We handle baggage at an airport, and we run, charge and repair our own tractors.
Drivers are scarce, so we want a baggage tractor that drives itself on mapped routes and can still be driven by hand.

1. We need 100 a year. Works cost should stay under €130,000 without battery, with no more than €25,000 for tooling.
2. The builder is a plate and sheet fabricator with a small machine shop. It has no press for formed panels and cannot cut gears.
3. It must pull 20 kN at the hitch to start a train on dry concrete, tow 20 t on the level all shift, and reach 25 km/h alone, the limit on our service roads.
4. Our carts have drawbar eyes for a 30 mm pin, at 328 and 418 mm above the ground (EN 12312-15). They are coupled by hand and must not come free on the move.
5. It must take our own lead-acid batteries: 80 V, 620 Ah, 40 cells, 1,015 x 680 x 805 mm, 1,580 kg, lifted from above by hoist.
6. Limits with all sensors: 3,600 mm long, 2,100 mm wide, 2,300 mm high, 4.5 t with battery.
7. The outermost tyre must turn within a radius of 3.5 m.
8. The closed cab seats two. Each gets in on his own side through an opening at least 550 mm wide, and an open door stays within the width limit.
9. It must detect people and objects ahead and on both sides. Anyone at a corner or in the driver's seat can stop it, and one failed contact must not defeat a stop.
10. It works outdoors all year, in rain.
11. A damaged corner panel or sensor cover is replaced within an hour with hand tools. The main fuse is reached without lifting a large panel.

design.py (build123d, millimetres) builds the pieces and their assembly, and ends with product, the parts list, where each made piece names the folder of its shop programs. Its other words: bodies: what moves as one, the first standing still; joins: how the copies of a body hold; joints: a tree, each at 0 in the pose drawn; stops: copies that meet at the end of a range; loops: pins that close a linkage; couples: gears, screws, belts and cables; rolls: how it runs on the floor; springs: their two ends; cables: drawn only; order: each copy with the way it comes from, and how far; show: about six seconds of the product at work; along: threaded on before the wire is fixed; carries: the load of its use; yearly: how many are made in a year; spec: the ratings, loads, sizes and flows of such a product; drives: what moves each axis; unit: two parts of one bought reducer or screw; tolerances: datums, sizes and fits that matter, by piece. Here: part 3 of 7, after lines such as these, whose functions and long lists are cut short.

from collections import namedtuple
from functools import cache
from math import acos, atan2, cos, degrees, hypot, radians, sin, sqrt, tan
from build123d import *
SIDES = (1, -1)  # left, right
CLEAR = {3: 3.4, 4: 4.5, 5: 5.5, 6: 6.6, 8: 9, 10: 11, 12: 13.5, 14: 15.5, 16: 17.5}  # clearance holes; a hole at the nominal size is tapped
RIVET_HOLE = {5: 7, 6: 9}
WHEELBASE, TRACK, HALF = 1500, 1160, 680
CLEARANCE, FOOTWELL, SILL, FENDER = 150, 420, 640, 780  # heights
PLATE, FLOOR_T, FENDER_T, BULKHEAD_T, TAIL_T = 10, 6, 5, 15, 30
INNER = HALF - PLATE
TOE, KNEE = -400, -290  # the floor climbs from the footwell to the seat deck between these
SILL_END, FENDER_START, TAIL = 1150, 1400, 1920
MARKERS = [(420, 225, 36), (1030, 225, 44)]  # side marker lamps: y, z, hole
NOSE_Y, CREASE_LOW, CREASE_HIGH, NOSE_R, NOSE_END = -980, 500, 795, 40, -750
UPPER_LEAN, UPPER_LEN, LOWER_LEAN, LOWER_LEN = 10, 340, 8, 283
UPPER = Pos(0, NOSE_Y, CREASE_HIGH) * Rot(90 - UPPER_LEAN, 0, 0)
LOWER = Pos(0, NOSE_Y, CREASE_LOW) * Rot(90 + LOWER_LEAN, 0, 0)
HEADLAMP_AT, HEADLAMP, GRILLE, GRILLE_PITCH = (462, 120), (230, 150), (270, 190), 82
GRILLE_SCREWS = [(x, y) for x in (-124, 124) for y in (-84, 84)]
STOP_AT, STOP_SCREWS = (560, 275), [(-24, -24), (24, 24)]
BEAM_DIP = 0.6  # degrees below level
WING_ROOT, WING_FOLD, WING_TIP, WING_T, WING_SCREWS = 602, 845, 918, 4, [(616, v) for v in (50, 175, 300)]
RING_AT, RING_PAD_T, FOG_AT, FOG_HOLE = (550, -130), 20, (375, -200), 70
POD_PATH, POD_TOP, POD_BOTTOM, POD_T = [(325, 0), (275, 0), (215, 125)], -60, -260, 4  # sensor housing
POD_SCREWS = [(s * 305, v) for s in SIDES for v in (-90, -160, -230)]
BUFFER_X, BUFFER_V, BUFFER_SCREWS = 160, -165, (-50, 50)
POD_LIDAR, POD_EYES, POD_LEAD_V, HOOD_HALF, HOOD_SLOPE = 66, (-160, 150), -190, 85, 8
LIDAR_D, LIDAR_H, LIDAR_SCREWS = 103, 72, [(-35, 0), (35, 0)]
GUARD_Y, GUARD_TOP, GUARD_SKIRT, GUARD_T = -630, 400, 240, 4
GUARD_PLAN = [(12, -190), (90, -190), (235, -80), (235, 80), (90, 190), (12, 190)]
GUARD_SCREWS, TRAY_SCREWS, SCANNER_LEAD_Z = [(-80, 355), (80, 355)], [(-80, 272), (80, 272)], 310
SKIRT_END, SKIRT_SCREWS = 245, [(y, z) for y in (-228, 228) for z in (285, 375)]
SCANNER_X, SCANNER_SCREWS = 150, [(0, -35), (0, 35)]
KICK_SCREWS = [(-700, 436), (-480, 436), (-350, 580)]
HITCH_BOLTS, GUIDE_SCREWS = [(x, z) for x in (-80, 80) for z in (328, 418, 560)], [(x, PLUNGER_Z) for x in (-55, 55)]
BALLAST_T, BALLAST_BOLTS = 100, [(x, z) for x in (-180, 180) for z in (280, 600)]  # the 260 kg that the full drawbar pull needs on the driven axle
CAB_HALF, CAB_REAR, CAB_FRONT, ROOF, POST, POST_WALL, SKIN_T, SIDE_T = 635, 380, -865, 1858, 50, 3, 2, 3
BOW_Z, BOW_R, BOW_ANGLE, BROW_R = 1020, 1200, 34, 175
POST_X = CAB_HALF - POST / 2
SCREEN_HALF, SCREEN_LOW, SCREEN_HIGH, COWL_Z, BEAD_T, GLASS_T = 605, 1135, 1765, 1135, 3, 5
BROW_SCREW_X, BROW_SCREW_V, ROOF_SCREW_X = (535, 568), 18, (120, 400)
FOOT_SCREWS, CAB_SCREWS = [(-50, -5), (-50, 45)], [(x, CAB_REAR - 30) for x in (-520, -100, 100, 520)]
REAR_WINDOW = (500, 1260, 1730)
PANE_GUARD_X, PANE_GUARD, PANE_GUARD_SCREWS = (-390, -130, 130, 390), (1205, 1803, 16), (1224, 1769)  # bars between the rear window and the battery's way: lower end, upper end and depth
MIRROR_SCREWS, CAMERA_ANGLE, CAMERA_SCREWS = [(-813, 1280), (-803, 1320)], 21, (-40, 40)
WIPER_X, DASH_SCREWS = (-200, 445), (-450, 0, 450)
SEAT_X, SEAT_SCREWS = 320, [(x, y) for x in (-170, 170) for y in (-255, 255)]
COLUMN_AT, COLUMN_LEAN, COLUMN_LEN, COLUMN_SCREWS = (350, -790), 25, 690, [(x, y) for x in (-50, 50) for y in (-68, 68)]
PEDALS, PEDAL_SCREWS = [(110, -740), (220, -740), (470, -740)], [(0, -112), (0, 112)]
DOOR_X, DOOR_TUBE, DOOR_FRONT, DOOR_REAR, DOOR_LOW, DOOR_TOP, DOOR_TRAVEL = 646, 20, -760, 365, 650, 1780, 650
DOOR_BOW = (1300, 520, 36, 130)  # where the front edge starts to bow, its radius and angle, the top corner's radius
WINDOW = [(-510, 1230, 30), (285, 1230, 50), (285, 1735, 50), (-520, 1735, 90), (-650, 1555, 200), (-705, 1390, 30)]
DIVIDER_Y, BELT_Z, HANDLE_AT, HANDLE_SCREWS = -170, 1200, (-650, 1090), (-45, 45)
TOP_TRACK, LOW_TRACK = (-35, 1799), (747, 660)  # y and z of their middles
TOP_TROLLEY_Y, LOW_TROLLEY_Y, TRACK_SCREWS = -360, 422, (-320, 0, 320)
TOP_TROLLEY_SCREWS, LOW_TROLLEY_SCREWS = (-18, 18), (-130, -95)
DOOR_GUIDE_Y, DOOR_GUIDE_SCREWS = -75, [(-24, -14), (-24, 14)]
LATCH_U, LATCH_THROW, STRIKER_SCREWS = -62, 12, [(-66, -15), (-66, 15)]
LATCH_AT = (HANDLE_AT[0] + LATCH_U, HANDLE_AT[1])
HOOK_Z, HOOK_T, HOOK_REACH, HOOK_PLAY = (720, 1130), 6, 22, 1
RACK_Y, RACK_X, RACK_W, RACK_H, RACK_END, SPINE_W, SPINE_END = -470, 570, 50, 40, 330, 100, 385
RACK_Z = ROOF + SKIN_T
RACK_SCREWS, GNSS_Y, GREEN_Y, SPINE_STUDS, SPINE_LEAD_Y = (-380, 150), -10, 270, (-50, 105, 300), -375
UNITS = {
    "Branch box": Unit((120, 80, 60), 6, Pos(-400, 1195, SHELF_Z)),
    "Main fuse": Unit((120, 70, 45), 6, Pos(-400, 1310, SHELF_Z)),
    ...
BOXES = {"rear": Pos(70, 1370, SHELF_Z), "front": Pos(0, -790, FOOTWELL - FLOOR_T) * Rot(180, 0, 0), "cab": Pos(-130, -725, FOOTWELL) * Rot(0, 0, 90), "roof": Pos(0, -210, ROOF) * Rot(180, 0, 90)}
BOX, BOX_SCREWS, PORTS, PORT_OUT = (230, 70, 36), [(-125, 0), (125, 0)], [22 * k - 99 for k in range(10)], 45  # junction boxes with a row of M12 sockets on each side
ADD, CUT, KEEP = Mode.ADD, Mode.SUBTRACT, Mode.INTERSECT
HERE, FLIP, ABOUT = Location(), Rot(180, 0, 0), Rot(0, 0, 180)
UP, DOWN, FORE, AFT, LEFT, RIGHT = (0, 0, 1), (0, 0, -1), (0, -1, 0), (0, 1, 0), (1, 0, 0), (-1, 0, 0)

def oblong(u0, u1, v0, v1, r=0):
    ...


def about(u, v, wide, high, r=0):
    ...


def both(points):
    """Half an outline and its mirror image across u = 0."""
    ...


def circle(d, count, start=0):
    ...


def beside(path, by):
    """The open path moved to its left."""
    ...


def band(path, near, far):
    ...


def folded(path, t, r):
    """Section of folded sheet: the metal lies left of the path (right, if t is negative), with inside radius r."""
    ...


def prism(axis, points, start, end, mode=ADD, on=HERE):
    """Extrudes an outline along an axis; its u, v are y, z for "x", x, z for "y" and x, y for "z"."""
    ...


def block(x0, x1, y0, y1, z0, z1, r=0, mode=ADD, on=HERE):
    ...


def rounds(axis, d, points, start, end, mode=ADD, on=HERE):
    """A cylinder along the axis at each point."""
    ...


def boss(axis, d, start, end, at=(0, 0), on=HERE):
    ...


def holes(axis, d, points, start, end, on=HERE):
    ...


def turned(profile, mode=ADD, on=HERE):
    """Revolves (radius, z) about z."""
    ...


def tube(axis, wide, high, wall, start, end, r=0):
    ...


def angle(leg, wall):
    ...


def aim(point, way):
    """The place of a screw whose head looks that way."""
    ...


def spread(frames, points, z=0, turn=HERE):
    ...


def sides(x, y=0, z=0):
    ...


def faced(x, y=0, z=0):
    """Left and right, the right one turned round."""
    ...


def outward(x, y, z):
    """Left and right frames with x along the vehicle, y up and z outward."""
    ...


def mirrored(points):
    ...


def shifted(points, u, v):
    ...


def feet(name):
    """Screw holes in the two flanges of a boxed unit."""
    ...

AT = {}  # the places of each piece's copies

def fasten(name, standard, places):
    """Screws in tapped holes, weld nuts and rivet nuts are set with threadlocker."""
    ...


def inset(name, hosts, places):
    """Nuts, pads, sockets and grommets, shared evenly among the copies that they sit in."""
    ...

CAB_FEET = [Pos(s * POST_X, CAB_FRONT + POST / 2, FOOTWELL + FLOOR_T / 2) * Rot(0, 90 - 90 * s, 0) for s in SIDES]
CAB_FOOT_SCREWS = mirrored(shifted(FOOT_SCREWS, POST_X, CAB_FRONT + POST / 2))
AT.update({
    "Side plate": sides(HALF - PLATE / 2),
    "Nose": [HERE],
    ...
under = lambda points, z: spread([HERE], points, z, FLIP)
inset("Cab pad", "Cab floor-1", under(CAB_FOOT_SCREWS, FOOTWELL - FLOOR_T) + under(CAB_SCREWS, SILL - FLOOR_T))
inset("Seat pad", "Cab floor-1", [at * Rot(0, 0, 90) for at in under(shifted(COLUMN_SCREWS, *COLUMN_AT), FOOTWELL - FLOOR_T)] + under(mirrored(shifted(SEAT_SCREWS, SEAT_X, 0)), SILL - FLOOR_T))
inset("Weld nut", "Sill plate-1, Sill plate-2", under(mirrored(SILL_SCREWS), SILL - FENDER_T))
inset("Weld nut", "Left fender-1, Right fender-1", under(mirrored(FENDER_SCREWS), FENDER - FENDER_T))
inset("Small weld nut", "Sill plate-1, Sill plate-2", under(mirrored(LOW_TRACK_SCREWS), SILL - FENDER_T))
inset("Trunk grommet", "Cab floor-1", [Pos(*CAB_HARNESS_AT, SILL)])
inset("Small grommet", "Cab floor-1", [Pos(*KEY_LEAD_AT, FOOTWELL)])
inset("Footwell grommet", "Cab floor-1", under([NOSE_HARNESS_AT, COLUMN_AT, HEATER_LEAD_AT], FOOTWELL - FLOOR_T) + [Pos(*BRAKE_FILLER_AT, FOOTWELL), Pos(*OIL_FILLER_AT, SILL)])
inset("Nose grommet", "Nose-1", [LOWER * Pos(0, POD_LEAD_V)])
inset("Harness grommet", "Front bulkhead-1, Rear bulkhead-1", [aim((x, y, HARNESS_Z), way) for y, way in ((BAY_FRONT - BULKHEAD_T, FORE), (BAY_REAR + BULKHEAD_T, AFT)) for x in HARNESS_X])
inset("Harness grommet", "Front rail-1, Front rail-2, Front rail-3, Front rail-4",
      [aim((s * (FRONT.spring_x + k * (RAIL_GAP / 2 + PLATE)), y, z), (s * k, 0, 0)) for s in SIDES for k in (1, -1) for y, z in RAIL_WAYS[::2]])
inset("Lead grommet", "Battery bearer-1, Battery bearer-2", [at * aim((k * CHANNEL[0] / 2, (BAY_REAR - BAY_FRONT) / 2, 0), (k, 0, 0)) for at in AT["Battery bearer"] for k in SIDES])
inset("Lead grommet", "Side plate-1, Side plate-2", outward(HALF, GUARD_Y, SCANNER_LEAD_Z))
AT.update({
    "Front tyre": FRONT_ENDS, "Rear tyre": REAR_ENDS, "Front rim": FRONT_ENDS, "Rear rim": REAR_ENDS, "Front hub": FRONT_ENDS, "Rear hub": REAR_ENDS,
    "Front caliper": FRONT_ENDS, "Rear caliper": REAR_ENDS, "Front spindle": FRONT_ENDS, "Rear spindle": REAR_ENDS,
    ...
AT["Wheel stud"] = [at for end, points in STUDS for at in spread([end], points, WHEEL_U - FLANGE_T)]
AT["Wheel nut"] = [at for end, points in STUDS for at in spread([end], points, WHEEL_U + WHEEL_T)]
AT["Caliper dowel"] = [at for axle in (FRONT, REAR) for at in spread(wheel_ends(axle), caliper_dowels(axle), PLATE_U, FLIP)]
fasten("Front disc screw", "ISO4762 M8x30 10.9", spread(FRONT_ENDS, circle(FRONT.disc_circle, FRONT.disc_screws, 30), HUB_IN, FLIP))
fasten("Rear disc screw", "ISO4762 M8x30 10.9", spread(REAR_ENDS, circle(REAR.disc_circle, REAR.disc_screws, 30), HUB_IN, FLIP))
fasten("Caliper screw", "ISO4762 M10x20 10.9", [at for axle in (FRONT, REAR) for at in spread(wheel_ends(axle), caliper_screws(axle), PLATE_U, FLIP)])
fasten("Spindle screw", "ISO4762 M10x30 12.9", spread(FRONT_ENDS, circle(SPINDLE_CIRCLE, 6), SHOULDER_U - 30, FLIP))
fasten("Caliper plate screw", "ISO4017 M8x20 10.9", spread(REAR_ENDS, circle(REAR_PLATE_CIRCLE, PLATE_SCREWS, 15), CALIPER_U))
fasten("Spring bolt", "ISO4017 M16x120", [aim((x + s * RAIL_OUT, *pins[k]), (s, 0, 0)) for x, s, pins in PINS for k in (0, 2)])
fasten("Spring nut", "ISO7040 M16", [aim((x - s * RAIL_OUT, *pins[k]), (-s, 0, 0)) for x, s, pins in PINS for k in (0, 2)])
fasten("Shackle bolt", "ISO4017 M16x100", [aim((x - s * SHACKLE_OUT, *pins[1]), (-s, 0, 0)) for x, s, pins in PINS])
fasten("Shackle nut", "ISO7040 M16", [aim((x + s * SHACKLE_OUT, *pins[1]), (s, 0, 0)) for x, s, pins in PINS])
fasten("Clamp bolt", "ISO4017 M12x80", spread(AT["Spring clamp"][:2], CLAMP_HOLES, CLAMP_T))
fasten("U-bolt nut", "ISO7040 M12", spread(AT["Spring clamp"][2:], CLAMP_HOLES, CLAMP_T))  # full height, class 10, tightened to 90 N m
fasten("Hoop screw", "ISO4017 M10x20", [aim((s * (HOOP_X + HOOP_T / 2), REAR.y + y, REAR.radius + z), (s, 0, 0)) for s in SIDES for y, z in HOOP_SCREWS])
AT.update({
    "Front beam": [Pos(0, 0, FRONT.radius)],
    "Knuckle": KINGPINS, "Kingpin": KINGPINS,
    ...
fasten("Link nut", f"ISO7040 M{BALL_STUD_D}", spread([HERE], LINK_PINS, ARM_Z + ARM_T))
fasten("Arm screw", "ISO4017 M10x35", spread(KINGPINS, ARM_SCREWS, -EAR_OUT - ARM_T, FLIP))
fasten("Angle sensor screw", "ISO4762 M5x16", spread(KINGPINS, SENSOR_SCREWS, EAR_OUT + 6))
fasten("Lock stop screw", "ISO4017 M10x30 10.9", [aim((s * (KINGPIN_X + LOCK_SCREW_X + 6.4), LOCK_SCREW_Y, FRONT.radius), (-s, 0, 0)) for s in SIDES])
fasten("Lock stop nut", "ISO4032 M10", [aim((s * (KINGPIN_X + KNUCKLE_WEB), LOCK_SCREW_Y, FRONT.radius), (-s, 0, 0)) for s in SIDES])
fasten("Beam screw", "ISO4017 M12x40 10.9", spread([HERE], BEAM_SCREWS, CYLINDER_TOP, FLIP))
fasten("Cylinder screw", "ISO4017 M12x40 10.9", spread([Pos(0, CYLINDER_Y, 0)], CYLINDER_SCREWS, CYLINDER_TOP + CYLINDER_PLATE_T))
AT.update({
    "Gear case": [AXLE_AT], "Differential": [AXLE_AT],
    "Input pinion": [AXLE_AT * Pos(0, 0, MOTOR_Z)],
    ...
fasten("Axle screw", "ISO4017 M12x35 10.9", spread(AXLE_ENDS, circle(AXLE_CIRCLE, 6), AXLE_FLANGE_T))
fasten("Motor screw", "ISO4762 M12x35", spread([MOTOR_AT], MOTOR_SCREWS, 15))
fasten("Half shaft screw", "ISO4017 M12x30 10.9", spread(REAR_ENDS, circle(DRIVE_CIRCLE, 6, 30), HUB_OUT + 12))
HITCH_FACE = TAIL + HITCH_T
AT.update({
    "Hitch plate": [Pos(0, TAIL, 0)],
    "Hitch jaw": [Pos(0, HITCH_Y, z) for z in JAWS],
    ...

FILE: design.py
fasten("Hitch bolt", "ISO4017 M16x45 10.9", [aim((x, HITCH_FACE, z), AFT) for x, z in HITCH_BOLTS])  # they end 5 short of the ballast
fasten("Guide screw", "ISO4017 M10x40", [aim((x, HITCH_FACE + 25, z), AFT) for x, z in GUIDE_SCREWS])
fasten("Ballast bolt", "ISO4017 M16x60 10.9", [aim((x, TAIL, z), AFT) for x, z in BALLAST_BOLTS])


# ---------------------------------------------------------------- Nose fittings

HEADLAMPS, STOPS = spread([UPPER], mirrored([HEADLAMP_AT])), spread([UPPER], mirrored([STOP_AT]))
INSERT = Pos(0, 0, -22) * Rot(UPPER_LEAN + BEAM_DIP, 0, 0)  # takes out the lean of the nose
POD_LINE = [(-x, z) for x, z in POD_PATH] + POD_PATH[::-1]
POD_DECK = LOWER * Pos(0, POD_TOP + POD_T, 0) * Rot(-90, 0, 0) * ABOUT  # top of the sensor housing: y forward, z up
POD_FRONT = POD_PATH[-1][1] + POD_T
GUARDS = faced(HALF, GUARD_Y)
EYE_SCREWS, POD_LEADS = [(-15, 0), (15, 0)], [(x, 13) for x in POD_EYES]
HOOD_LINE = [(2, 90), (32, 90), (40, 28), (POD_FRONT + 8, 28 - (POD_FRONT - 32) * tan(radians(HOOD_SLOPE)))]


@cache
def make_grille():
    with BuildPart() as part:
        prism("z", about(0, 0, *GRILLE, 10), 0, 3)
        for k in (-1, 0, 1):
            prism("z", about(k * GRILLE_PITCH, 0, 58, HEADLAMP[1], 14), 0, 3, CUT)
        holes("z", CLEAR[6], GRILLE_SCREWS, 0, 3)
    return part.part


@cache
def make_headlamp():
    with BuildPart() as part:  # the bucket, in which the insert hangs on two trunnions
        prism("z", about(0, 0, *GRILLE, 10), -10, 0)
        prism("z", about(0, 0, HEADLAMP[0] - 4, HEADLAMP[1] - 4, 20), -60, 0)
        prism("z", about(0, 0, HEADLAMP[0] - 12, HEADLAMP[1] - 12, 16), -56, 0, CUT)
        holes("x", 10, [(0, INSERT.position.Z)], -HEADLAMP[0], HEADLAMP[0])
        holes("z", CLEAR[6], GRILLE_SCREWS, -10, 0)
    return part.part


@cache
def make_headlamp_insert():
    with BuildPart() as part:  # dipped beam, position lamp and indicator; a driver reaches its two aiming screws through the grille
        prism("z", about(0, 0, HEADLAMP[0] - 14, 112, 16), -15, 12)
        boss("x", 10, 2 - HEADLAMP[0] / 2, HEADLAMP[0] / 2 - 2)
        for k, d in ((-1, 60), (0, 70), (1, 60)):
            turned([(0, 12), (d / 2, 12), (d / 2, 15), (d / 4, 19), (0, 20)], on=Pos(k * GRILLE_PITCH * 0.9, 0, 0))
        rounds("z", 10, mirrored([(GRILLE_PITCH, 44)]), 12, 17)
    return part.part


@cache
def make_stop_box():
    with BuildPart() as part:
        prism("z", about(0, 0, 76, 76, 8), 0, 56)
        fillet(part.edges().group_by(Axis.Z)[-1], 4)
        holes("z", 22, [(0, 0)], 46, 56)
        holes("z", 5, STOP_SCREWS, 0, 12)
    return part.part


@cache
def make_stop_button():
    with BuildPart() as part:  # mushroom head of 40 in a 22 mm mounting
        turned([(0, -10), (11, -10), (11, 0), (14, 0), (14, 14), (20, 14), (20, 26, 7), (0, 29)])
    return part.part


@cache
def make_left_wing():
    with BuildPart() as part:
        prism("y", folded([(WING_ROOT, 0), (WING_FOLD, 0), (WING_TIP, WING_FOLD - WING_TIP)], WING_T, 4), 8, UPPER_LEN - 5)
        prism("z", [(HALF, 8), (WING_FOLD - 12, 85), (WING_TIP + 10, 85), (WING_TIP + 10, 0), (HALF, 0)], -100, 10, CUT)
        slant = Pos(WING_FOLD, 0, 0) * Rot(0, 45, 0)
        prism("z", [(20, 85), (110, 150), (110, 80), (20, 80)], -5, 10, CUT, slant)
        holes("z", CLEAR[6], WING_SCREWS, 0, WING_T)
    return part.part


@cache
def make_right_wing():
    with BuildPart() as part:
        add(mirror(make_left_wing(), Plane.YZ, mode=Mode.PRIVATE))
    return part.part


@cache
def make_load_ring():
    with BuildPart() as part:  # swivel body with its bail hanging down
        turned([(0, -PLATE - RING_PAD_T), (8, -PLATE - RING_PAD_T), (8, 0), (36, 0), (36, 14), (30, 18), (30, 46, 5), (0, 46)])
        prism("z", circle(34, 6), 46, 58)
        prism("z", about(0, -52, 104, 160, 50), 22, 42)
        prism("z", about(0, -72, 64, 80, 30), 22, 42, CUT)
    return part.part


@cache
def make_fog_lamp():
    with BuildPart() as part:
        turned([(0, -45), (FOG_HOLE / 2 - 1, -45), (FOG_HOLE / 2 + 0.8, -12), (FOG_HOLE / 2 + 0.8, 0), (41, 0), (41, 5, 2), (30, 10, 20), (0, 12)])
    return part.part


def marker(d):
    turned([(0, -22), (d / 2 - 1, -22), (d / 2 + 0.6, -12), (d / 2 + 0.6, 0), (d / 2 + 4, 0), (d / 2 + 4, 6, 3), (0, 7)])


@cache
def make_round_marker():
    with BuildPart() as part:
        marker(MARKERS[0][2])
    return part.part


@cache
def make_long_marker():
    with BuildPart() as part:
        marker(MARKERS[1][2])
        prism("z", about(0, 0, 130, 52, 26), 0, 5)
    return part.part


@cache
def make_pod_shell():
    with BuildPart() as part:
        prism("y", folded(POD_LINE, POD_T, 5), POD_BOTTOM, POD_TOP)
        prism("z", oblong(-85, 85, POD_TOP - 66, POD_TOP - 16, 6), 100, POD_FRONT, CUT)  # the lidar's window
        holes("z", CLEAR[8], POD_SCREWS, 0, POD_T)
        holes("z", CLEAR[8], mirrored([(BUFFER_X, BUFFER_V + v) for v in BUFFER_SCREWS]), 100, POD_FRONT)
    return part.part


@cache
def make_pod_top():
    with BuildPart() as part:
        prism("z", both([(POD_PATH[1][0] + 3, 1), (POD_PATH[2][0] + 2, POD_FRONT, 9)]), -POD_T, 0)
        holes("z", CLEAR[5], shifted(LIDAR_SCREWS, 0, POD_LIDAR) + [p for x in POD_EYES for p in shifted(EYE_SCREWS, x, 60)], -POD_T, 0)
        holes("z", 16, POD_LEADS, -POD_T, 0)
    return part.part


@cache
def make_pod_hood():
    with BuildPart() as part:
        prism("x", folded(HOOD_LINE, SKIN_T, 3), -HOOD_HALF, HOOD_HALF)
        holes("z", 12, shifted(LIDAR_SCREWS, 0, POD_LIDAR), 0, 10, Pos(0, *HOOD_LINE[2]) * Rot(-HOOD_SLOPE, 0, 0) * Pos(0, -HOOD_LINE[2][0], 0))  # for the key
    return part.part


@cache
def make_hood_cheek():
    with BuildPart() as part:
        prism("x", [HOOD_LINE[0], *((*p, 5) for p in HOOD_LINE[1:3]), HOOD_LINE[3], (POD_FRONT - 2, 0), (HOOD_LINE[0][0], 0)], -SKIN_T / 2, SKIN_T / 2)
    return part.part


@cache
def make_buffer():
    with BuildPart() as part:
        prism("x", both([(105, 0), (105, 25, 8), (80, 52, 15)]), -45, 45)
        prism("y", both([(45, 0), (45, 52, 22)]), -105, 105, KEEP)
        holes("z", 8, [(0, v) for v in BUFFER_SCREWS], 0, 15)
    return part.part


@cache
def make_lidar():
    r = LIDAR_D / 2
    with BuildPart() as part:
        turned([(0, 0), (r, 0), (r, 18), (r - 2, 18), (r - 2, 56), (r, 56), (r, LIDAR_H, 4), (0, LIDAR_H)])
        holes("z", 5, LIDAR_SCREWS, 0, 10)
    return part.part


@cache
def make_nose_camera():
    with BuildPart() as part:
        block(-32, 32, -28, 28, 0, 46, 6)
        boss("y", 30, 28, 38, (0, 24))
        holes("z", 5, EYE_SCREWS, 0, 10)
    return part.part


@cache
def make_sounder():
    with BuildPart() as part:
        turned([(0, 0), (32, 0), (32, 26, 10), (0, 30)])
        holes("z", 5, EYE_SCREWS, 0, 10)
    return part.part


@cache
def make_guard_top():
    with BuildPart() as part:
        prism("y", folded([(0, GUARD_TOP - 70), (0, GUARD_TOP), (60, GUARD_TOP)], -GUARD_T, 5), -105, 105)
        prism("z", [GUARD_PLAN[0], *((*p, 9) for p in GUARD_PLAN[1:-1]), GUARD_PLAN[-1]], GUARD_TOP - GUARD_T, GUARD_TOP)
        holes("x", CLEAR[10], GUARD_SCREWS, 0, GUARD_T)
    return part.part


@cache
def make_guard_skirt():
    with BuildPart() as part:
        prism("z", folded([(GUARD_T, -SKIRT_END), (GUARD_T, GUARD_PLAN[0][1]), *GUARD_PLAN[1:-1], (GUARD_T, GUARD_PLAN[-1][1]), (GUARD_T, SKIRT_END)], GUARD_T, 5), GUARD_SKIRT, GUARD_TOP - GUARD_T)
        holes("x", CLEAR[8], SKIRT_SCREWS, 0, GUARD_T)
    return part.part


@cache
def make_guard_mat():
    with BuildPart() as part:
        prism("z", [(x, y, 8) for x, y, _ in beside([(*p, 0) for p in GUARD_PLAN], 12)], 0, 3)
    return part.part


@cache
def make_guard_tray():
    with BuildPart() as part:
        prism("y", folded([(0, 292), (0, CLEARANCE), (60, CLEARANCE)], 6, 8), -105, 105)
        prism("z", [(18, -205, 10), (110, -205, 10), (250, -98, 10), (250, 98, 10), (110, 205, 10), (18, 205, 10)], CLEARANCE, CLEARANCE + 6)
        holes("x", CLEAR[8], TRAY_SCREWS, 0, 6)
        holes("z", CLEAR[6], shifted(SCANNER_SCREWS, SCANNER_X, 0), CLEARANCE, CLEARANCE + 6)
    return part.part


@cache
def make_safety_scanner():
    with BuildPart() as part:  # head down: it scans through the slot under the skirt
        turned([(0, 0), (44, 0), (44, 14), (40, 14), (54, 74), (0, 74)])
        block(-60, 54, -56, 56, 74, 140, 25)
        holes("z", 6, SCANNER_SCREWS, 0, 10)
    return part.part


@cache
def make_kick_panel():
    with BuildPart() as part:
        prism("x", [(NOSE_END - 15, FOOTWELL + 2), (TOE - 6, FOOTWELL + 2, 15), (KNEE - 6, SILL + 4), (NOSE_END - 15, SILL + 4)], -1, 1)
        holes("x", CLEAR[6], KICK_SCREWS, -1, 1)
    return part.part


AT.update({
    "Grille": HEADLAMPS,
    "Headlamp": spread(HEADLAMPS, [(0, 0)], -PLATE),
    "Headlamp insert": spread(HEADLAMPS, [(0, 0)], -PLATE, INSERT),
    "Stop box": STOPS,
    "Left wing": [UPPER], "Right wing": [UPPER],
    "Load ring": spread([LOWER], mirrored([RING_AT])),
    "Fog lamp": spread([LOWER], mirrored([FOG_AT])),
    "Round marker": outward(HALF, *MARKERS[0][:2]),
    "Long marker": outward(HALF, *MARKERS[1][:2]),
    "Pod shell": [LOWER], "Pod top": [POD_DECK], "Pod hood": [POD_DECK],
    "Hood cheek": [POD_DECK * at for at in sides(HOOD_HALF - SKIN_T / 2)],
    "Buffer": spread([LOWER], mirrored([(BUFFER_X, BUFFER_V)]), POD_FRONT),
    "Nose camera": [POD_DECK * Pos(POD_EYES[1], 60, 0)],
    "Sounder": [POD_DECK * Pos(POD_EYES[0], 60, 0)],
    "Guard top": GUARDS, "Guard skirt": GUARDS, "Guard tray": GUARDS,
    "Guard mat": spread(GUARDS, [(0, 0)], GUARD_TOP),
    "Safety scanner": spread(GUARDS, [(SCANNER_X, 0)], CLEARANCE + 6),
    "Kick panel": sides(INNER - 1),
})
inset("Weld nut", "Guard tray-1, Guard tray-2", [at * aim((6, y, z), LEFT) for at in GUARDS for y, z in TRAY_SCREWS])
inset("Small grommet", "Pod top-1", spread([POD_DECK], POD_LEADS))
fasten("Grille screw", "ISO7380 M6x30", spread(HEADLAMPS, GRILLE_SCREWS, 3))
fasten("Headlamp nut", "ISO7040 M6", spread(AT["Headlamp"], GRILLE_SCREWS, -10, FLIP))
fasten("Stop box screw", "ISO4762 M5x20", spread(STOPS, STOP_SCREWS, -PLATE, FLIP))
fasten("Wing screw", "ISO7380 M6x12", spread([UPPER], mirrored(WING_SCREWS), WING_T))
fasten("Pod screw", "ISO4017 M8x12", spread([LOWER], POD_SCREWS, POD_T))
fasten("Buffer screw", "ISO4017 M8x16", spread(AT["Buffer"], [(0, v) for v in BUFFER_SCREWS], -POD_T, FLIP))
fasten("Pod lidar screw", "ISO4762 M5x12", spread([POD_DECK * Pos(0, POD_LIDAR, 0)], LIDAR_SCREWS))
fasten("Pod camera screw", "ISO4762 M5x12", spread(AT["Nose camera"] + AT["Sounder"], EYE_SCREWS, -POD_T, FLIP))
fasten("Guard screw", "ISO4017 M10x30", [aim((s * INNER, GUARD_Y + y, z), (-s, 0, 0)) for s in SIDES for y, z in GUARD_SCREWS])
fasten("Guard nut", "ISO7040 M10", [aim((s * (HALF + GUARD_T), GUARD_Y + y, z), (s, 0, 0)) for s in SIDES for y, z in GUARD_SCREWS])
fasten("Skirt screw", "ISO4017 M8x12", [at * aim((GUARD_T, y, z), LEFT) for at in GUARDS for y, z in SKIRT_SCREWS])
fasten("Tray screw", "ISO4017 M8x25", [aim((s * INNER, GUARD_Y + y, z), (-s, 0, 0)) for s in SIDES for y, z in TRAY_SCREWS])
fasten("Scanner screw", "ISO7380 M6x14", spread(AT["Safety scanner"], SCANNER_SCREWS, -6, FLIP))
fasten("Kick screw", "ISO7380 M6x10", [aim((s * (INNER - 2), y, z), (-s, 0, 0)) for s in SIDES for y, z in KICK_SCREWS])


# ---------------------------------------------------------------- Cab: a tube frame with welded skins, bolted to the floor


def bowed(front, bottom, start, radius, angle, corner, top, rear):
    """A path in y, z: up, back through a long bow, round a corner and level to the rear."""
    knee = start + radius * tan(radians(angle / 2))
    return [(front, bottom), (front, knee, radius), (front + (top - knee) * tan(radians(angle)), top, corner), (rear, top)]

CAB_LINE = bowed(CAB_FRONT, FOOTWELL + FLOOR_T, BOW_Z, BOW_R, BOW_ANGLE, BROW_R, ROOF, CAB_REAR)  # outside of the hoops
DOOR_LINE = bowed(DOOR_FRONT, DOOR_LOW, *DOOR_BOW, DOOR_TOP, DOOR_REAR)
BROW = Pos(0, CAB_LINE[1][0] + (SCREEN_HIGH - CAB_LINE[1][1]) * tan(radians(BOW_ANGLE)), SCREEN_HIGH) * Rot(90 - BOW_ANGLE, 0, 0)  # at the windscreen's top edge
CROSS_LEN = 2 * (CAB_HALF - POST)
BACK_WALL = Pos(0, CAB_REAR + SKIN_T, 0) * ABOUT * Rot(90, 0, 0)  # x across, y up, z rearward
WORK_LAMP_AT = (555, 1780)  # on the right, beside the battery's way
PANE_GUARD_HOLES = [(x, y) for x in PANE_GUARD_X for y in PANE_GUARD_SCREWS]
ROOF_BOX_SCREWS = [(0, BOXES["roof"].position.Y + y) for y, _ in BOX_SCREWS] + [(0, UNITS["Radio unit"].at.position.Y + y) for y, _ in feet("Radio unit")]
ROOF_SCREWS = mirrored([(x, 0) for x in ROOF_SCREW_X])
ROOF_LEADS = mirrored([(RACK_X, GNSS_Y)]) + [(RACK_X, GREEN_Y)] + [(0, y) for y in SPINE_STUDS]
WIPER_V = 5
COWL_SEAL = [(-14, 0), (14, 0), (14, 16), (19.5, 22), (19.5, 25), (14, 25), (-14, 12)]  # its lip presses on the windscreen
MIRROR_FOOT = Pos(0, *(sum(pair) / 2 for pair in zip(*MIRROR_SCREWS)))
MIRROR_BALL, MIRROR_BALL_R, MIRROR_HEAD = (140, -40), 12, (82, 70)  # from the foot to the ball, and from the ball to the head's middle
MIRROR_TURN, MIRROR_RANGE = (15, 26), 15  # each head is turned inward by so much, and shows the driver his flank
DASH_AT = Pos(0, CAB_FRONT + 8 + POST / 2, COWL_Z + POST / 2)
DISPLAY_X, DASH_STOP_X, DASH_Y, PANEL_HOLE, SWITCH_LEN = 60, -150, 85, 22.3, 38
SWITCH_X = {"Heater switch": -250, "Reset button": -80, "Key switch": 220, "Mode switch": 280, "Parking switch": 460, "Lamp switch": 525}
SWITCHES = [(x, DASH_Y) for x in SWITCH_X.values()]
COLUMN_D, STALK_Z = 56, COLUMN_LEN - 95
COLUMN_FOOT = Pos(*COLUMN_AT, FOOTWELL)
COLUMN = Pos(0, 0, 30) * Rot(-COLUMN_LEAN, 0, 0)


def on_bow(angle, x=0):
    """A frame on the hoops' front face: y up the bow, z outward."""
    return Pos(x, CAB_FRONT + BOW_R, BOW_Z) * Rot(90 - angle, 0, 0) * Pos(0, 0, BOW_R)


def on_brow(x, angle=WIPER_V):
    """A frame on the roof's curved brow."""
    return Pos(x, CAB_LINE[2][0] + BROW_R * tan(radians(45 - BOW_ANGLE / 2)), ROOF - BROW_R) * Rot(90 - BOW_ANGLE - angle, 0, 0) * Pos(0, 0, BROW_R + SKIN_T)


TOP_TRACK_SCREWS = [(TOP_TRACK[0] + y, TOP_TRACK[1] + 29) for y in TRACK_SCREWS]
WIPERS, BROW_SCREWS = [on_brow(x) for x in WIPER_X], [on_brow(s * x, BROW_SCREW_V) for s in SIDES for x in BROW_SCREW_X]
PILLAR_CAMERAS = [on_bow(CAMERA_ANGLE, s * (POST_X + 10)) for s in SIDES]


@cache
def make_left_hoop():
    with BuildPart() as part:
        prism("x", band(CAB_LINE, 0, -POST), -POST / 2, POST / 2)
        prism("x", band(CAB_LINE, -POST_WALL, POST_WALL - POST), POST_WALL - POST / 2, POST / 2 - POST_WALL, CUT)
        holes("x", RIVET_HOLE[6], TOP_TRACK_SCREWS + MIRROR_SCREWS, 0, POST)
        holes("z", RIVET_HOLE[5], [(0, v) for v in CAMERA_SCREWS], -8, 2, on_bow(CAMERA_ANGLE, 10))
        holes("z", 12, [(0, 0)], -POST - 2, 2, on_bow(CAMERA_ANGLE, 10))  # the camera's lead
    return part.part


@cache
def make_right_hoop():
    with BuildPart() as part:
        add(mirror(make_left_hoop(), Plane.YZ, mode=Mode.PRIVATE))
    return part.part


@cache
def make_cab_foot():
    with BuildPart() as part:
        block(-70, 35, -26, 65, -FLOOR_T / 2, FLOOR_T / 2, 8)
        holes("z", CLEAR[10], FOOT_SCREWS, -FLOOR_T, FLOOR_T)
    return part.part


@cache
def make_cab_post():
    with BuildPart() as part:
        tube("z", POST, POST, POST_WALL, 0, ROOF - POST - SILL)
    return part.part


@cache
def make_roof_bow():
    with BuildPart() as part:
        tube("x", POST, POST, POST_WALL, -CROSS_LEN / 2, CROSS_LEN / 2)
        holes("z", 5, [(0, 0)], -POST, 0)  # vent
        holes("z", RIVET_HOLE[6], ROOF_SCREWS, 0, POST)
    return part.part


@cache
def make_screen_header():
    with BuildPart() as part:  # the windscreen's upper seat, under the roof's front edge
        prism("x", folded([(16, 0), (-36, 0), (-36, -35)], SIDE_T, 3), -CROSS_LEN / 2, CROSS_LEN / 2)
    return part.part


@cache
def make_cowl():
    with BuildPart() as part:
        tube("x", POST, POST, POST_WALL, -CROSS_LEN / 2, CROSS_LEN / 2)
        holes("z", RIVET_HOLE[6], [(x, 0) for x in DASH_SCREWS], 0, POST)
    return part.part


@cache
def make_cab_sill():
    with BuildPart() as part:
        prism("x", angle(POST, 5), -CROSS_LEN / 2, CROSS_LEN / 2)
        holes("z", CLEAR[10], [(x, CAB_REAR - y) for x, y in CAB_SCREWS], 0, 5)
    return part.part


@cache
def make_cab_side():
    with BuildPart() as part:
        prism("x", [(CAB_FRONT, SILL + 10), *CAB_LINE[1:], (CAB_REAR, SILL + 2), (CAB_REAR - 60, SILL + 2),
                    (CAB_REAR - 60, DOOR_TOP - 20, 40), *beside(DOOR_LINE, -20)[2::-1]], -SIDE_T / 2, SIDE_T / 2)
        holes("x", RIVET_HOLE[6] + 0.5, TOP_TRACK_SCREWS + MIRROR_SCREWS, -SIDE_T, SIDE_T)
        holes("x", CLEAR[6], shifted(STRIKER_SCREWS, *LATCH_AT), -SIDE_T, SIDE_T)
    return part.part


@cache
def make_roof():
    brow = BROW.position
    with BuildPart() as part:
        prism("x", band([(brow.Y, brow.Z), *CAB_LINE[2:]], 0, SKIN_T), -CAB_HALF, CAB_HALF)
        holes("z", CLEAR[6], mirrored([(RACK_X, y) for y in RACK_SCREWS]) + ROOF_BOX_SCREWS, ROOF, RACK_Z)
        holes("z", 16, ROOF_LEADS, ROOF, RACK_Z)
        holes("z", 25, [(0, SPINE_LEAD_Y)], ROOF, RACK_Z)
        for at in WIPERS:
            holes("z", 16.5, [(0, 0)], -5, 2, at)
        for at in BROW_SCREWS:
            holes("z", RIVET_HOLE[6], [(0, 0)], -5, 2, at)
        holes("z", RIVET_HOLE[6] + 0.5, shifted(ROOF_SCREWS, 0, CAB_REAR - POST / 2), ROOF, RACK_Z)
    return part.part


@cache
def make_back_wall():
    half, low, high = REAR_WINDOW
    with BuildPart() as part:
        block(-CAB_HALF, CAB_HALF, SILL + 2, ROOF, -SKIN_T, 0)
        block(-half, half, low, high, -SKIN_T, 0, 60, CUT)
        holes("z", 40, [WORK_LAMP_AT], -SKIN_T, 0)
        holes("z", RIVET_HOLE[6], PANE_GUARD_HOLES, -SKIN_T, 0)
    return part.part


def screen_layer(near, far, top):
    """A layer that follows the hoops, from the windscreen's lower edge to so far under the roof's."""
    end = (BROW * Pos(0, -top)).position
    prism("x", band([(CAB_FRONT, BOW_Z), CAB_LINE[1], (end.Y, end.Z)], near, far), -SCREEN_HALF, SCREEN_HALF)
    block(-HALF, HALF, -1000, 0, 0, SCREEN_LOW, mode=CUT)


@cache
def make_windscreen():
    with BuildPart() as part:
        screen_layer(BEAD_T, BEAD_T + GLASS_T, 6)
    return part.part


@cache
def make_screen_bead():
    face, high = DASH_AT.position.Y - POST / 2, DASH_AT.position.Z - 2
    with BuildPart() as part:  # all round: on both hoops, the header and the cowl
        screen_layer(0, BEAD_T, 0)
        block(-CROSS_LEN / 2, CROSS_LEN / 2, -1000, 0, high, (BROW * Pos(0, -30)).position.Z, mode=CUT)
        prism("x", [(face, SCREEN_LOW), (face, high), (face - 2, high), (face - 4, SCREEN_LOW)], -CROSS_LEN / 2, CROSS_LEN / 2)
        prism("x", [(0, 0), (0, SKIN_T), (-6, BEAD_T + GLASS_T), (-6, 0)], -SCREEN_HALF, SCREEN_HALF, on=BROW)  # it fills the joint to the roof
    return part.part


@cache
def make_rear_window():
    half, low, high = REAR_WINDOW
    with BuildPart() as part:
        block(-half - 20, half + 20, low - 20, high + 20, 0, 3, 80)
    return part.part


@cache
def make_cowl_seal():
    with BuildPart() as part:
        prism("x", COWL_SEAL, -650, 650)
    return part.part


@cache
def make_work_lamp():
    with BuildPart() as part:
        turned([(0, -20), (19, -20), (20.6, -4), (20.6, 0), (0, 0)])
        block(-25, 25, -60, 60, 0, 20, 12)
    return part.part


@cache
def make_window_guard():
    low, high = REAR_WINDOW[1:]
    foot, head, deep = PANE_GUARD
    with BuildPart() as part:  # keeps a swinging battery off the pane; its ends slope, so that the tray rides over them
        prism("x", [(foot, 0), (head, 0), (head - 18, deep), (foot + 8, deep), (foot, 8)], -10, 10)
        prism("x", oblong(low - 23, high + 23, -1, 5.5), -10, 10, CUT)
        holes("z", CLEAR[6], [(0, y) for y in PANE_GUARD_SCREWS], 0, deep)
        holes("z", 12, [(0, y) for y in PANE_GUARD_SCREWS], 6, deep)
    return part.part


@cache
def make_wiper_motor():
    with BuildPart() as part:
        boss("z", 24, -8, -SKIN_T - 0.42)  # its shoulder bears on the curved skin
        boss("z", 16, -8, 12)
        block(-28, 28, -25, 25, -60, -7, 8)
        boss("x", 46, -110, 0, (0, -36))
        turned([(0, -30.1), (8, -30.1), (8, -23.9), (4.03, -23.9), (4.03, 12), (0, 12)], CUT)
    return part.part


@cache
def make_wiper_spindle():
    with BuildPart() as part:
        turned([(0, -30), (7.8, -30), (7.8, -24), (4, -24), (4, 24), (0, 24)])
    return part.part


@cache
def make_wiper_nut():
    with BuildPart() as part:
        prism("z", circle(25, 6), 0, 6)
        holes("z", 16, [(0, 0)], 0, 6)
    return part.part


@cache
def make_wiper_arm():
    with BuildPart() as part:  # parked along the top of the glass; the hinge and spring that keep its blade on the curve are left out
        boss("z", 30, 13, 26)
        prism("z", [(0, 8), (0, -8), (-235, -63), (-235, -55)], 16, 22)
        block(-385, -85, -66, -54, 8, 18)
        holes("z", 7.85, [(0, 0)], 12, 24)
    return part.part


@cache
def make_pillar_camera():
    with BuildPart() as part:
        block(-13, 13, -52, 52, 0, 6, 8)
        prism("x", [(-30, 0), (30, 0), (30, 40, 10), (-30, 40, 10)], -13, 13)
        holes("z", CLEAR[5], [(0, v) for v in CAMERA_SCREWS], 0, 6)
    return part.part


@cache
def make_left_mirror_arm():
    with BuildPart() as part:
        prism("x", about(0, 0, 36, 66, 10), 0, 6, on=MIRROR_FOOT)
        turned([(0, 0), (5, 0), (5, 24), (7, 30), (7, hypot(*MIRROR_BALL) - 3), (0, hypot(*MIRROR_BALL) - 3)], on=MIRROR_FOOT * aim((*MIRROR_BALL, 0), -Vector(MIRROR_BALL)))
        with Locations(MIRROR_FOOT * Pos(*MIRROR_BALL)):
            Sphere(MIRROR_BALL_R)
        holes("x", CLEAR[6], MIRROR_SCREWS, 0, 6)
    return part.part


@cache
def make_right_mirror_arm():
    with BuildPart() as part:
        add(mirror(make_left_mirror_arm(), Plane.YZ, mode=Mode.PRIVATE))
    return part.part


@cache
def make_left_mirror():
    with BuildPart() as part:  # from the ball's centre; the spring that presses its socket on the ball is left out
        prism("y", about(*MIRROR_HEAD, 140, 250, 35), -20, 20)
        with Locations(Rot(0, 90, 0)):
            Sphere(MIRROR_BALL_R + 6)
        boss("x", 26, 0, MIRROR_HEAD[0])
        Sphere(MIRROR_BALL_R + 0.03, mode=CUT)
        turned([(0, 0), (24, 20), (0, 20)], CUT, Rot(0, 0, -sum(MIRROR_TURN) / 2) * aim((0, 0, 0), -Vector(MIRROR_BALL)))
    return part.part


@cache
def make_right_mirror():
    with BuildPart() as part:
        add(mirror(make_left_mirror(), Plane.YZ, mode=Mode.PRIVATE))
    return part.part


@cache
def make_dash():
    with BuildPart() as part:
        prism("x", folded([(-14, 0), (140, 0), (140, -110)], SKIN_T, 3), 5 - CROSS_LEN / 2, CROSS_LEN / 2 - 5)
        holes("z", CLEAR[6], [(x, 0) for x in DASH_SCREWS], 0, SKIN_T)
        holes("z", CLEAR[5], shifted(LIDAR_SCREWS, DISPLAY_X, DASH_Y) + shifted(STOP_SCREWS, DASH_STOP_X, DASH_Y), 0, SKIN_T)
        holes("z", 18, [(DISPLAY_X, DASH_Y), (DASH_STOP_X, DASH_Y)], 0, SKIN_T)
        holes("z", PANEL_HOLE, SWITCHES, 0, SKIN_T)
    return part.part


def panel_barrel(long):
    """A barrel M22 x 1.5 with its bezel."""
    turned([(0, -long), (11, -long), (11, 0), (15, 0), (15, 5, 2), (0, 5)])


@cache
def make_panel_nut():
    with BuildPart() as part:
        prism("z", circle(31, 6), 0, 6)
        holes("z", 22, [(0, 0)], 0, 6)
    return part.part


@cache
def make_key_switch():
    with BuildPart() as part:  # with its key
        panel_barrel(SWITCH_LEN)
        prism("y", both([(4, 5), (4, 12), (12, 16, 3), (12, 34, 8)]), -1.5, 1.5)
    return part.part


@cache
def make_rotary_switch():
    with BuildPart() as part:
        panel_barrel(SWITCH_LEN)
        block(-4, 4, -14, 14, 5, 22, 3)
    return part.part


@cache
def make_parking_switch():
    with BuildPart() as part:  # pulled, it applies the parking brake
        panel_barrel(SWITCH_LEN)
        turned([(0, 5), (6, 5), (6, 20), (17, 24, 2), (17, 32, 4), (0, 32)])
    return part.part


@cache
def make_reset_button():
    with BuildPart() as part:
        panel_barrel(SWITCH_LEN)
        turned([(0, 5), (10, 5), (10, 9, 2), (0, 9)])
    return part.part


@cache
def make_display():
    with BuildPart() as part:
        block(-50, 50, -25, 25, 0, 20, 8)
        prism("y", about(0, 70, 200, 130, 10), -12, 12, on=Pos(0, 18, 10) * Rot(10, 0, 0))
        holes("z", 5, LIDAR_SCREWS, 0, 10)
    return part.part


@cache
def make_seat():
    with BuildPart() as part:
        prism("x", [(-235, 110, 30), (215, 90, 20), (300, 760, 35), (215, 770, 35), (135, 200, 30), (-235, 225, 45)], -230, 230)
        prism("y", about(0, 430, 460, 700, 50), -300, 320, KEEP)
        block(-150, 150, -190, 190, 20, 112, 20)
        for x in (-170, 170):
            block(x - 22, x + 22, -235, 235, 0, 30)
            block(x - 22, x + 22, -272, 272, 0, 5)
        holes("z", CLEAR[8], SEAT_SCREWS, 0, 5)
    return part.part


@cache
def make_steering_column():
    with BuildPart() as part:  # with the hand metering unit at its foot
        block(-65, 65, -82, 82, 0, 8, 10)
        block(-38, 38, -45, 45, 8, 50, 8)
        block(-38, 38, -42, 42, 0, 150, 8, on=COLUMN)
        boss("z", COLUMN_D, 150, COLUMN_LEN - 40, on=COLUMN)
        holes("z", 20.1, [(0, 0)], COLUMN_LEN - 160, COLUMN_LEN, COLUMN)
        holes("z", 30, [(0, 0)], COLUMN_LEN - 170.2, COLUMN_LEN - 159.8, COLUMN)
        holes("z", CLEAR[8], COLUMN_SCREWS, 0, 8)
    return part.part


@cache
def make_column_switch():
    with BuildPart() as part:  # left lever: forward, neutral, reverse; right lever: indicators, wipers and horn; both drawn at rest
        prism("z", about(0, 0, 130, 84, 25), -25, 25)
        for s in SIDES:
            turned([(0, 0), (6, 0), (6, 70), (12, 80), (12, 125, 6), (0, 125)], on=aim((s * 60, 0, 0), (s, 0, 0.2)))
        holes("z", COLUMN_D, [(0, 0)], -25, 25)
    return part.part


@cache
def make_steering_wheel():
    with BuildPart() as part:
        with Locations((0, 0, 20)):
            Torus(165, 15)
        turned([(0, -170), (14.5, -170), (14.5, -160), (10, -160), (10, -39), (34, -39), (45, 15, 8), (0, 18)])
        for a in (90, 210, 330):
            prism("y", [(30, -8), (162, 14), (162, 26), (30, 10)], -14, 14, on=Rot(0, 0, a))
    return part.part


@cache
def make_pedal():
    with BuildPart() as part:  # accelerator, brake and dead-man treadles with their senders
        block(-35, 35, -125, 125, 0, 5, 10)
        block(-25, 25, -50, 20, 5, 50, 6)
        prism("x", [(90, 5), (98, 14), (-80, 122), (-88, 112)], -38, 38)
        holes("z", CLEAR[6], PEDAL_SCREWS, 0, 5)
    return part.part


MIRRORS = [MIRROR_FOOT * Pos(s * (CAB_HALF + SIDE_T + MIRROR_BALL[0]), MIRROR_BALL[1]) * Rot(0, 0, s * turn) for s, turn in zip(SIDES, MIRROR_TURN)]
DASH_STOP = DASH_AT * Pos(DASH_STOP_X, DASH_Y, SKIN_T)
AT["Stop box"] = STOPS + [DASH_STOP]
AT.update({
    "Left hoop": [Pos(POST_X, 0, 0)], "Right hoop": [Pos(-POST_X, 0, 0)],
    "Cab foot": CAB_FEET,
    "Cab post": sides(POST_X, CAB_REAR - POST / 2, SILL),
    "Roof bow": [Pos(0, y, ROOF - POST / 2) for y in (-428, CAB_REAR - POST / 2)],
    "Cowl": [DASH_AT * Pos(0, 0, -POST / 2)],
    "Cab sill": [Pos(0, CAB_REAR, SILL) * ABOUT],
    "Cab side": sides(CAB_HALF + SIDE_T / 2),
    "Screen header": [BROW], "Screen bead": [HERE],
    "Roof": [HERE], "Windscreen": [HERE], "Back wall": [BACK_WALL], "Rear window": [BACK_WALL],
    "Cowl seal": [UPPER * Pos(0, UPPER_LEN, -PLATE - 27 + BEAD_T) * Rot(-90, 0, 0)],
    "Work lamp": [BACK_WALL * Pos(*WORK_LAMP_AT)],
    "Window guard": spread([BACK_WALL], [(x, 0) for x in PANE_GUARD_X]),
    "Wiper motor": WIPERS, "Wiper spindle": WIPERS, "Wiper nut": WIPERS, "Wiper arm": WIPERS,
    "Pillar camera": PILLAR_CAMERAS,
    "Left mirror arm": [Pos(CAB_HALF + SIDE_T, 0, 0)], "Right mirror arm": [Pos(-CAB_HALF - SIDE_T, 0, 0)],
    "Left mirror": MIRRORS[:1], "Right mirror": MIRRORS[1:],
    "Dash": [DASH_AT],
    "Display": [DASH_AT * Pos(DISPLAY_X, DASH_Y, SKIN_T)],
    **{name: [DASH_AT * Pos(x, DASH_Y, SKIN_T)] for name, x in SWITCH_X.items()},
    "Switch nut": spread([DASH_AT], SWITCHES, 0, FLIP),
    "Seat": sides(SEAT_X, 0, SILL),
    "Steering column": [COLUMN_FOOT],
    "Column switch": [COLUMN_FOOT * COLUMN * Pos(0, 0, STALK_Z)],
    "Steering wheel": [COLUMN_FOOT * COLUMN * Pos(0, 0, COLUMN_LEN)],
    "Pedal": spread([HERE], PEDALS, FOOTWELL),
})
inset("Rivet nut", "Left hoop-1, Right hoop-1", [aim((s * (CAB_HALF + SIDE_T), y, z), (s, 0, 0)) for s in SIDES for y, z in TOP_TRACK_SCREWS + MIRROR_SCREWS])
inset("Small rivet nut", "Left hoop-1, Right hoop-1", spread(PILLAR_CAMERAS, [(0, v) for v in CAMERA_SCREWS]))
inset("Rivet nut", "Cowl-1", spread([DASH_AT], [(x, 0) for x in DASH_SCREWS]))
inset("Rivet nut", "Roof-1", BROW_SCREWS)
inset("Rivet nut", "Back wall-1", spread([BACK_WALL], PANE_GUARD_HOLES))
fasten("Window guard screw", "ISO7380 M6x20", spread([BACK_WALL], PANE_GUARD_HOLES, 6))
inset("Rivet nut", "Roof bow-2", spread([Pos(0, CAB_REAR - POST / 2, RACK_Z)], ROOF_SCREWS))
fasten("Roof screw", "ISO7380 M6x16", AT["Rivet nut"][-len(ROOF_SCREWS):])
inset("Small grommet", "Roof-1", under(ROOF_LEADS, ROOF))
inset("Spine grommet", "Roof-1", under([(0, SPINE_LEAD_Y)], ROOF))
fasten("Cab foot screw", "ISO4017 M10x25", spread([HERE], CAB_FOOT_SCREWS, FOOTWELL + FLOOR_T))
fasten("Cab screw", "ISO4017 M10x25", spread([HERE], CAB_SCREWS, SILL + 5))
fasten("Mirror screw", "ISO7380 M6x20", [aim((s * (CAB_HALF + SIDE_T + 6), y, z), (s, 0, 0)) for s in SIDES for y, z in MIRROR_SCREWS])
fasten("Camera screw", "ISO4762 M5x16", spread(PILLAR_CAMERAS, [(0, v) for v in CAMERA_SCREWS], 6))
fasten("Dash screw", "ISO7380 M6x16", spread([DASH_AT], [(x, 0) for x in DASH_SCREWS], SKIN_T))
fasten("Display screw", "ISO4762 M5x10", spread(AT["Display"], LIDAR_SCREWS, -SKIN_T, FLIP) + spread([DASH_STOP], STOP_SCREWS, -SKIN_T, FLIP))
fasten("Seat screw", "ISO4017 M8x20", spread(AT["Seat"], SEAT_SCREWS, 5))
fasten("Column screw", "ISO4762 M8x25", spread([COLUMN_FOOT], COLUMN_SCREWS, 8))
fasten("Pedal screw", "ISO4762 M6x12", spread(AT["Pedal"], PEDAL_SCREWS, 5))


# ---------------------------------------------------------------- Sliding doors; the brush strips in their 8 mm gap are left out

DOOR_OUT, DOOR_WALL = DOOR_X + DOOR_TUBE + SKIN_T, 1.5
DOOR_TUBES, DOOR_SKINS = sides(DOOR_X + DOOR_TUBE / 2), sides(DOOR_OUT - SKIN_T / 2)
TOP_TROLLEY_HOLES = [(TOP_TROLLEY_Y + y, DOOR_TOP - DOOR_TUBE / 2) for y in TOP_TROLLEY_SCREWS]
LOW_TROLLEY_HOLES = [(LOW_TROLLEY_Y + y, LOW_TRACK[1]) for y in LOW_TROLLEY_SCREWS]
CARRIAGE, SLEEVE_D = 60, 10
LATCHES = [Plane((s * (DOOR_OUT - SKIN_T), *HANDLE_AT), x_dir=AFT, z_dir=(-s, 0, 0)).location for s in SIDES]


def window_line(by):
    """The door window's opening, made smaller by so much all round."""
    ring = [WINDOW[-1], *WINDOW, WINDOW[0]]
    return beside(ring, by)[1:-1]


@cache
def make_door_hoop():
    with BuildPart() as part:
        prism("x", band(DOOR_LINE, 0, -DOOR_TUBE), -DOOR_TUBE / 2, DOOR_TUBE / 2)
        prism("x", band(DOOR_LINE, -DOOR_WALL, DOOR_WALL - DOOR_TUBE), DOOR_WALL - DOOR_TUBE / 2, DOOR_TUBE / 2 - DOOR_WALL, CUT)
        holes("x", SLEEVE_D + 0.2, TOP_TROLLEY_HOLES, -DOOR_TUBE, DOOR_TUBE)
    return part.part


@cache
def make_door_post():
    with BuildPart() as part:
        tube("z", DOOR_TUBE, DOOR_TUBE, DOOR_WALL, DOOR_LOW, DOOR_TOP - DOOR_TUBE)
    return part.part


@cache
def make_door_rail():
    with BuildPart() as part:
        tube("y", DOOR_TUBE, DOOR_TUBE, DOOR_WALL, DOOR_FRONT + DOOR_TUBE, DOOR_REAR - DOOR_TUBE)
        holes("x", SLEEVE_D + 0.2, [(y, 0) for y, z in LOW_TROLLEY_HOLES], -DOOR_TUBE, DOOR_TUBE)
    return part.part


@cache
def make_door_sleeve():
    with BuildPart() as part:  # keeps the trolley's screw from crushing the tube
        turned(oblong(3.2, SLEEVE_D / 2, 0, DOOR_TUBE))
    return part.part


@cache
def make_door_skin():
    with BuildPart() as part:
        prism("x", [*DOOR_LINE, (DOOR_REAR, DOOR_LOW)], -SKIN_T / 2, SKIN_T / 2)
        prism("x", WINDOW, -SKIN_T, SKIN_T, CUT)
        holes("x", CLEAR[6], TOP_TROLLEY_HOLES + LOW_TROLLEY_HOLES + [(HANDLE_AT[0], HANDLE_AT[1] + z) for z in HANDLE_SCREWS], -SKIN_T, SKIN_T)
        prism("x", about(*HANDLE_AT, 36, 24, 4), -SKIN_T, SKIN_T, CUT)  # for the paddle's finger
    return part.part


@cache
def make_window_frame():
    with BuildPart() as part:  # rubber channel that grips the skin and the pane
        prism("x", window_line(-12), -6, 6)
        prism("x", window_line(12), -6, 6, CUT)
        prism("x", window_line(-13), -SKIN_T / 2, SKIN_T / 2, CUT)
        prism("x", window_line(0), -SKIN_T / 2, SKIN_T / 2)
        prism("x", window_line(6), -2, 2, CUT)
    return part.part


@cache
def make_door_glass():
    with BuildPart() as part:
        prism("x", window_line(6), -2, 2)
    return part.part


@cache
def make_window_bar():
    with BuildPart() as part:
        block(0, 4, -9, 9, WINDOW[1][1] + 13, WINDOW[2][1] - 13)
    return part.part


@cache
def make_door_handle():
    with BuildPart() as part:  # its paddle draws the latch's bolt
        prism("z", about(0, 0, 90, 170, 40), 0, 10)
        prism("z", about(0, -10, 60, 110, 25), 4, 10, CUT)
        prism("z", about(0, 10, 26, 110, 10), 0, 12)
        block(-4, 4, -8, 8, -SKIN_T - 5, 0)  # its finger reaches through the skin into the latch
        holes("z", 6, [(0, v) for v in HANDLE_SCREWS], 0, 9)
    return part.part


@cache
def make_latch_case():
    with BuildPart() as part:  # z runs inward from the door's skin
        prism("z", about(0, 0, 30, 110, 8), 0, 2)
        block(LATCH_U - 18, 30, -25, 25, 0, DOOR_TUBE, 6)
        block(-30, 20, -16, 16, 8, DOOR_TUBE, 8, CUT)  # finger well of the inner release
        block(-16, 16, -9, 9, 0, 6, mode=CUT)  # the paddle's finger works the bolt's lever here; lever and spring are left out
        block(LATCH_U - 7.1, LATCH_U + 7.1, -8.1, 8.1, 3, DOOR_TUBE, mode=CUT)
        block(LATCH_U - 7.1, LATCH_U + 7.1, -11, 11, 3, 6 + LATCH_THROW, mode=CUT)
        holes("z", CLEAR[6], [(0, v) for v in HANDLE_SCREWS], 0, 2)
    return part.part


@cache
def make_latch_bolt():
    with BuildPart() as part:  # bevelled toward the front, so that the door slams shut
        prism("y", shifted([(-7, 15), (7, 15), (7, 37), (5, 37), (-7, 29)], LATCH_U, 0), -8, 8)
        block(LATCH_U - 7, LATCH_U + 7, -10.5, 10.5, 3 + LATCH_THROW, 6 + LATCH_THROW)
    return part.part


@cache
def make_door_striker():
    with BuildPart() as part:  # set fore and aft in its slots
        prism("x", oblong(-82, 24, -26, 26, 12), -SIDE_T / 2, SIDE_T / 2)
        prism("x", about(-1, 0, 18, 24, 2), -SIDE_T, SIDE_T, CUT)
        for y, z in STRIKER_SCREWS:
            prism("x", about(y, z, 12, CLEAR[6], CLEAR[6] / 2), -SIDE_T, SIDE_T, CUT)
    return part.part


@cache
def make_door_hook():
    tongue = CAB_HALF - HOOK_PLAY - DOOR_X
    with BuildPart() as part:  # on the hoop's rear face; as the door shuts it runs in behind the cab's side, so that a push from inside can't draw the bolt
        prism("z", [(0, 0), (DOOR_TUBE - 2, 0), (DOOR_TUBE - 2, 8), (0, 20), (tongue - 14, 20, 8), (tongue - 14, -HOOK_REACH, 3), (tongue - 6, -HOOK_REACH), (tongue, 10 - HOOK_REACH), (tongue, 2), (0, 2)],
              -HOOK_T / 2, HOOK_T / 2)
    return part.part


@cache
def make_door_guide():
    wide = DOOR_TUBE + SKIN_T
    with BuildPart() as part:  # third guide, round the door's lower edge; x from the door's inner face
        block(-34, -8, -25, 25, 0, 6)
        block(-8, wide + 8, -25, 25, 0, 28)
        block(-1, wide + 1, -25, 25, 7, 28, mode=CUT)
        holes("z", CLEAR[6], DOOR_GUIDE_SCREWS, 0, 6)
    return part.part
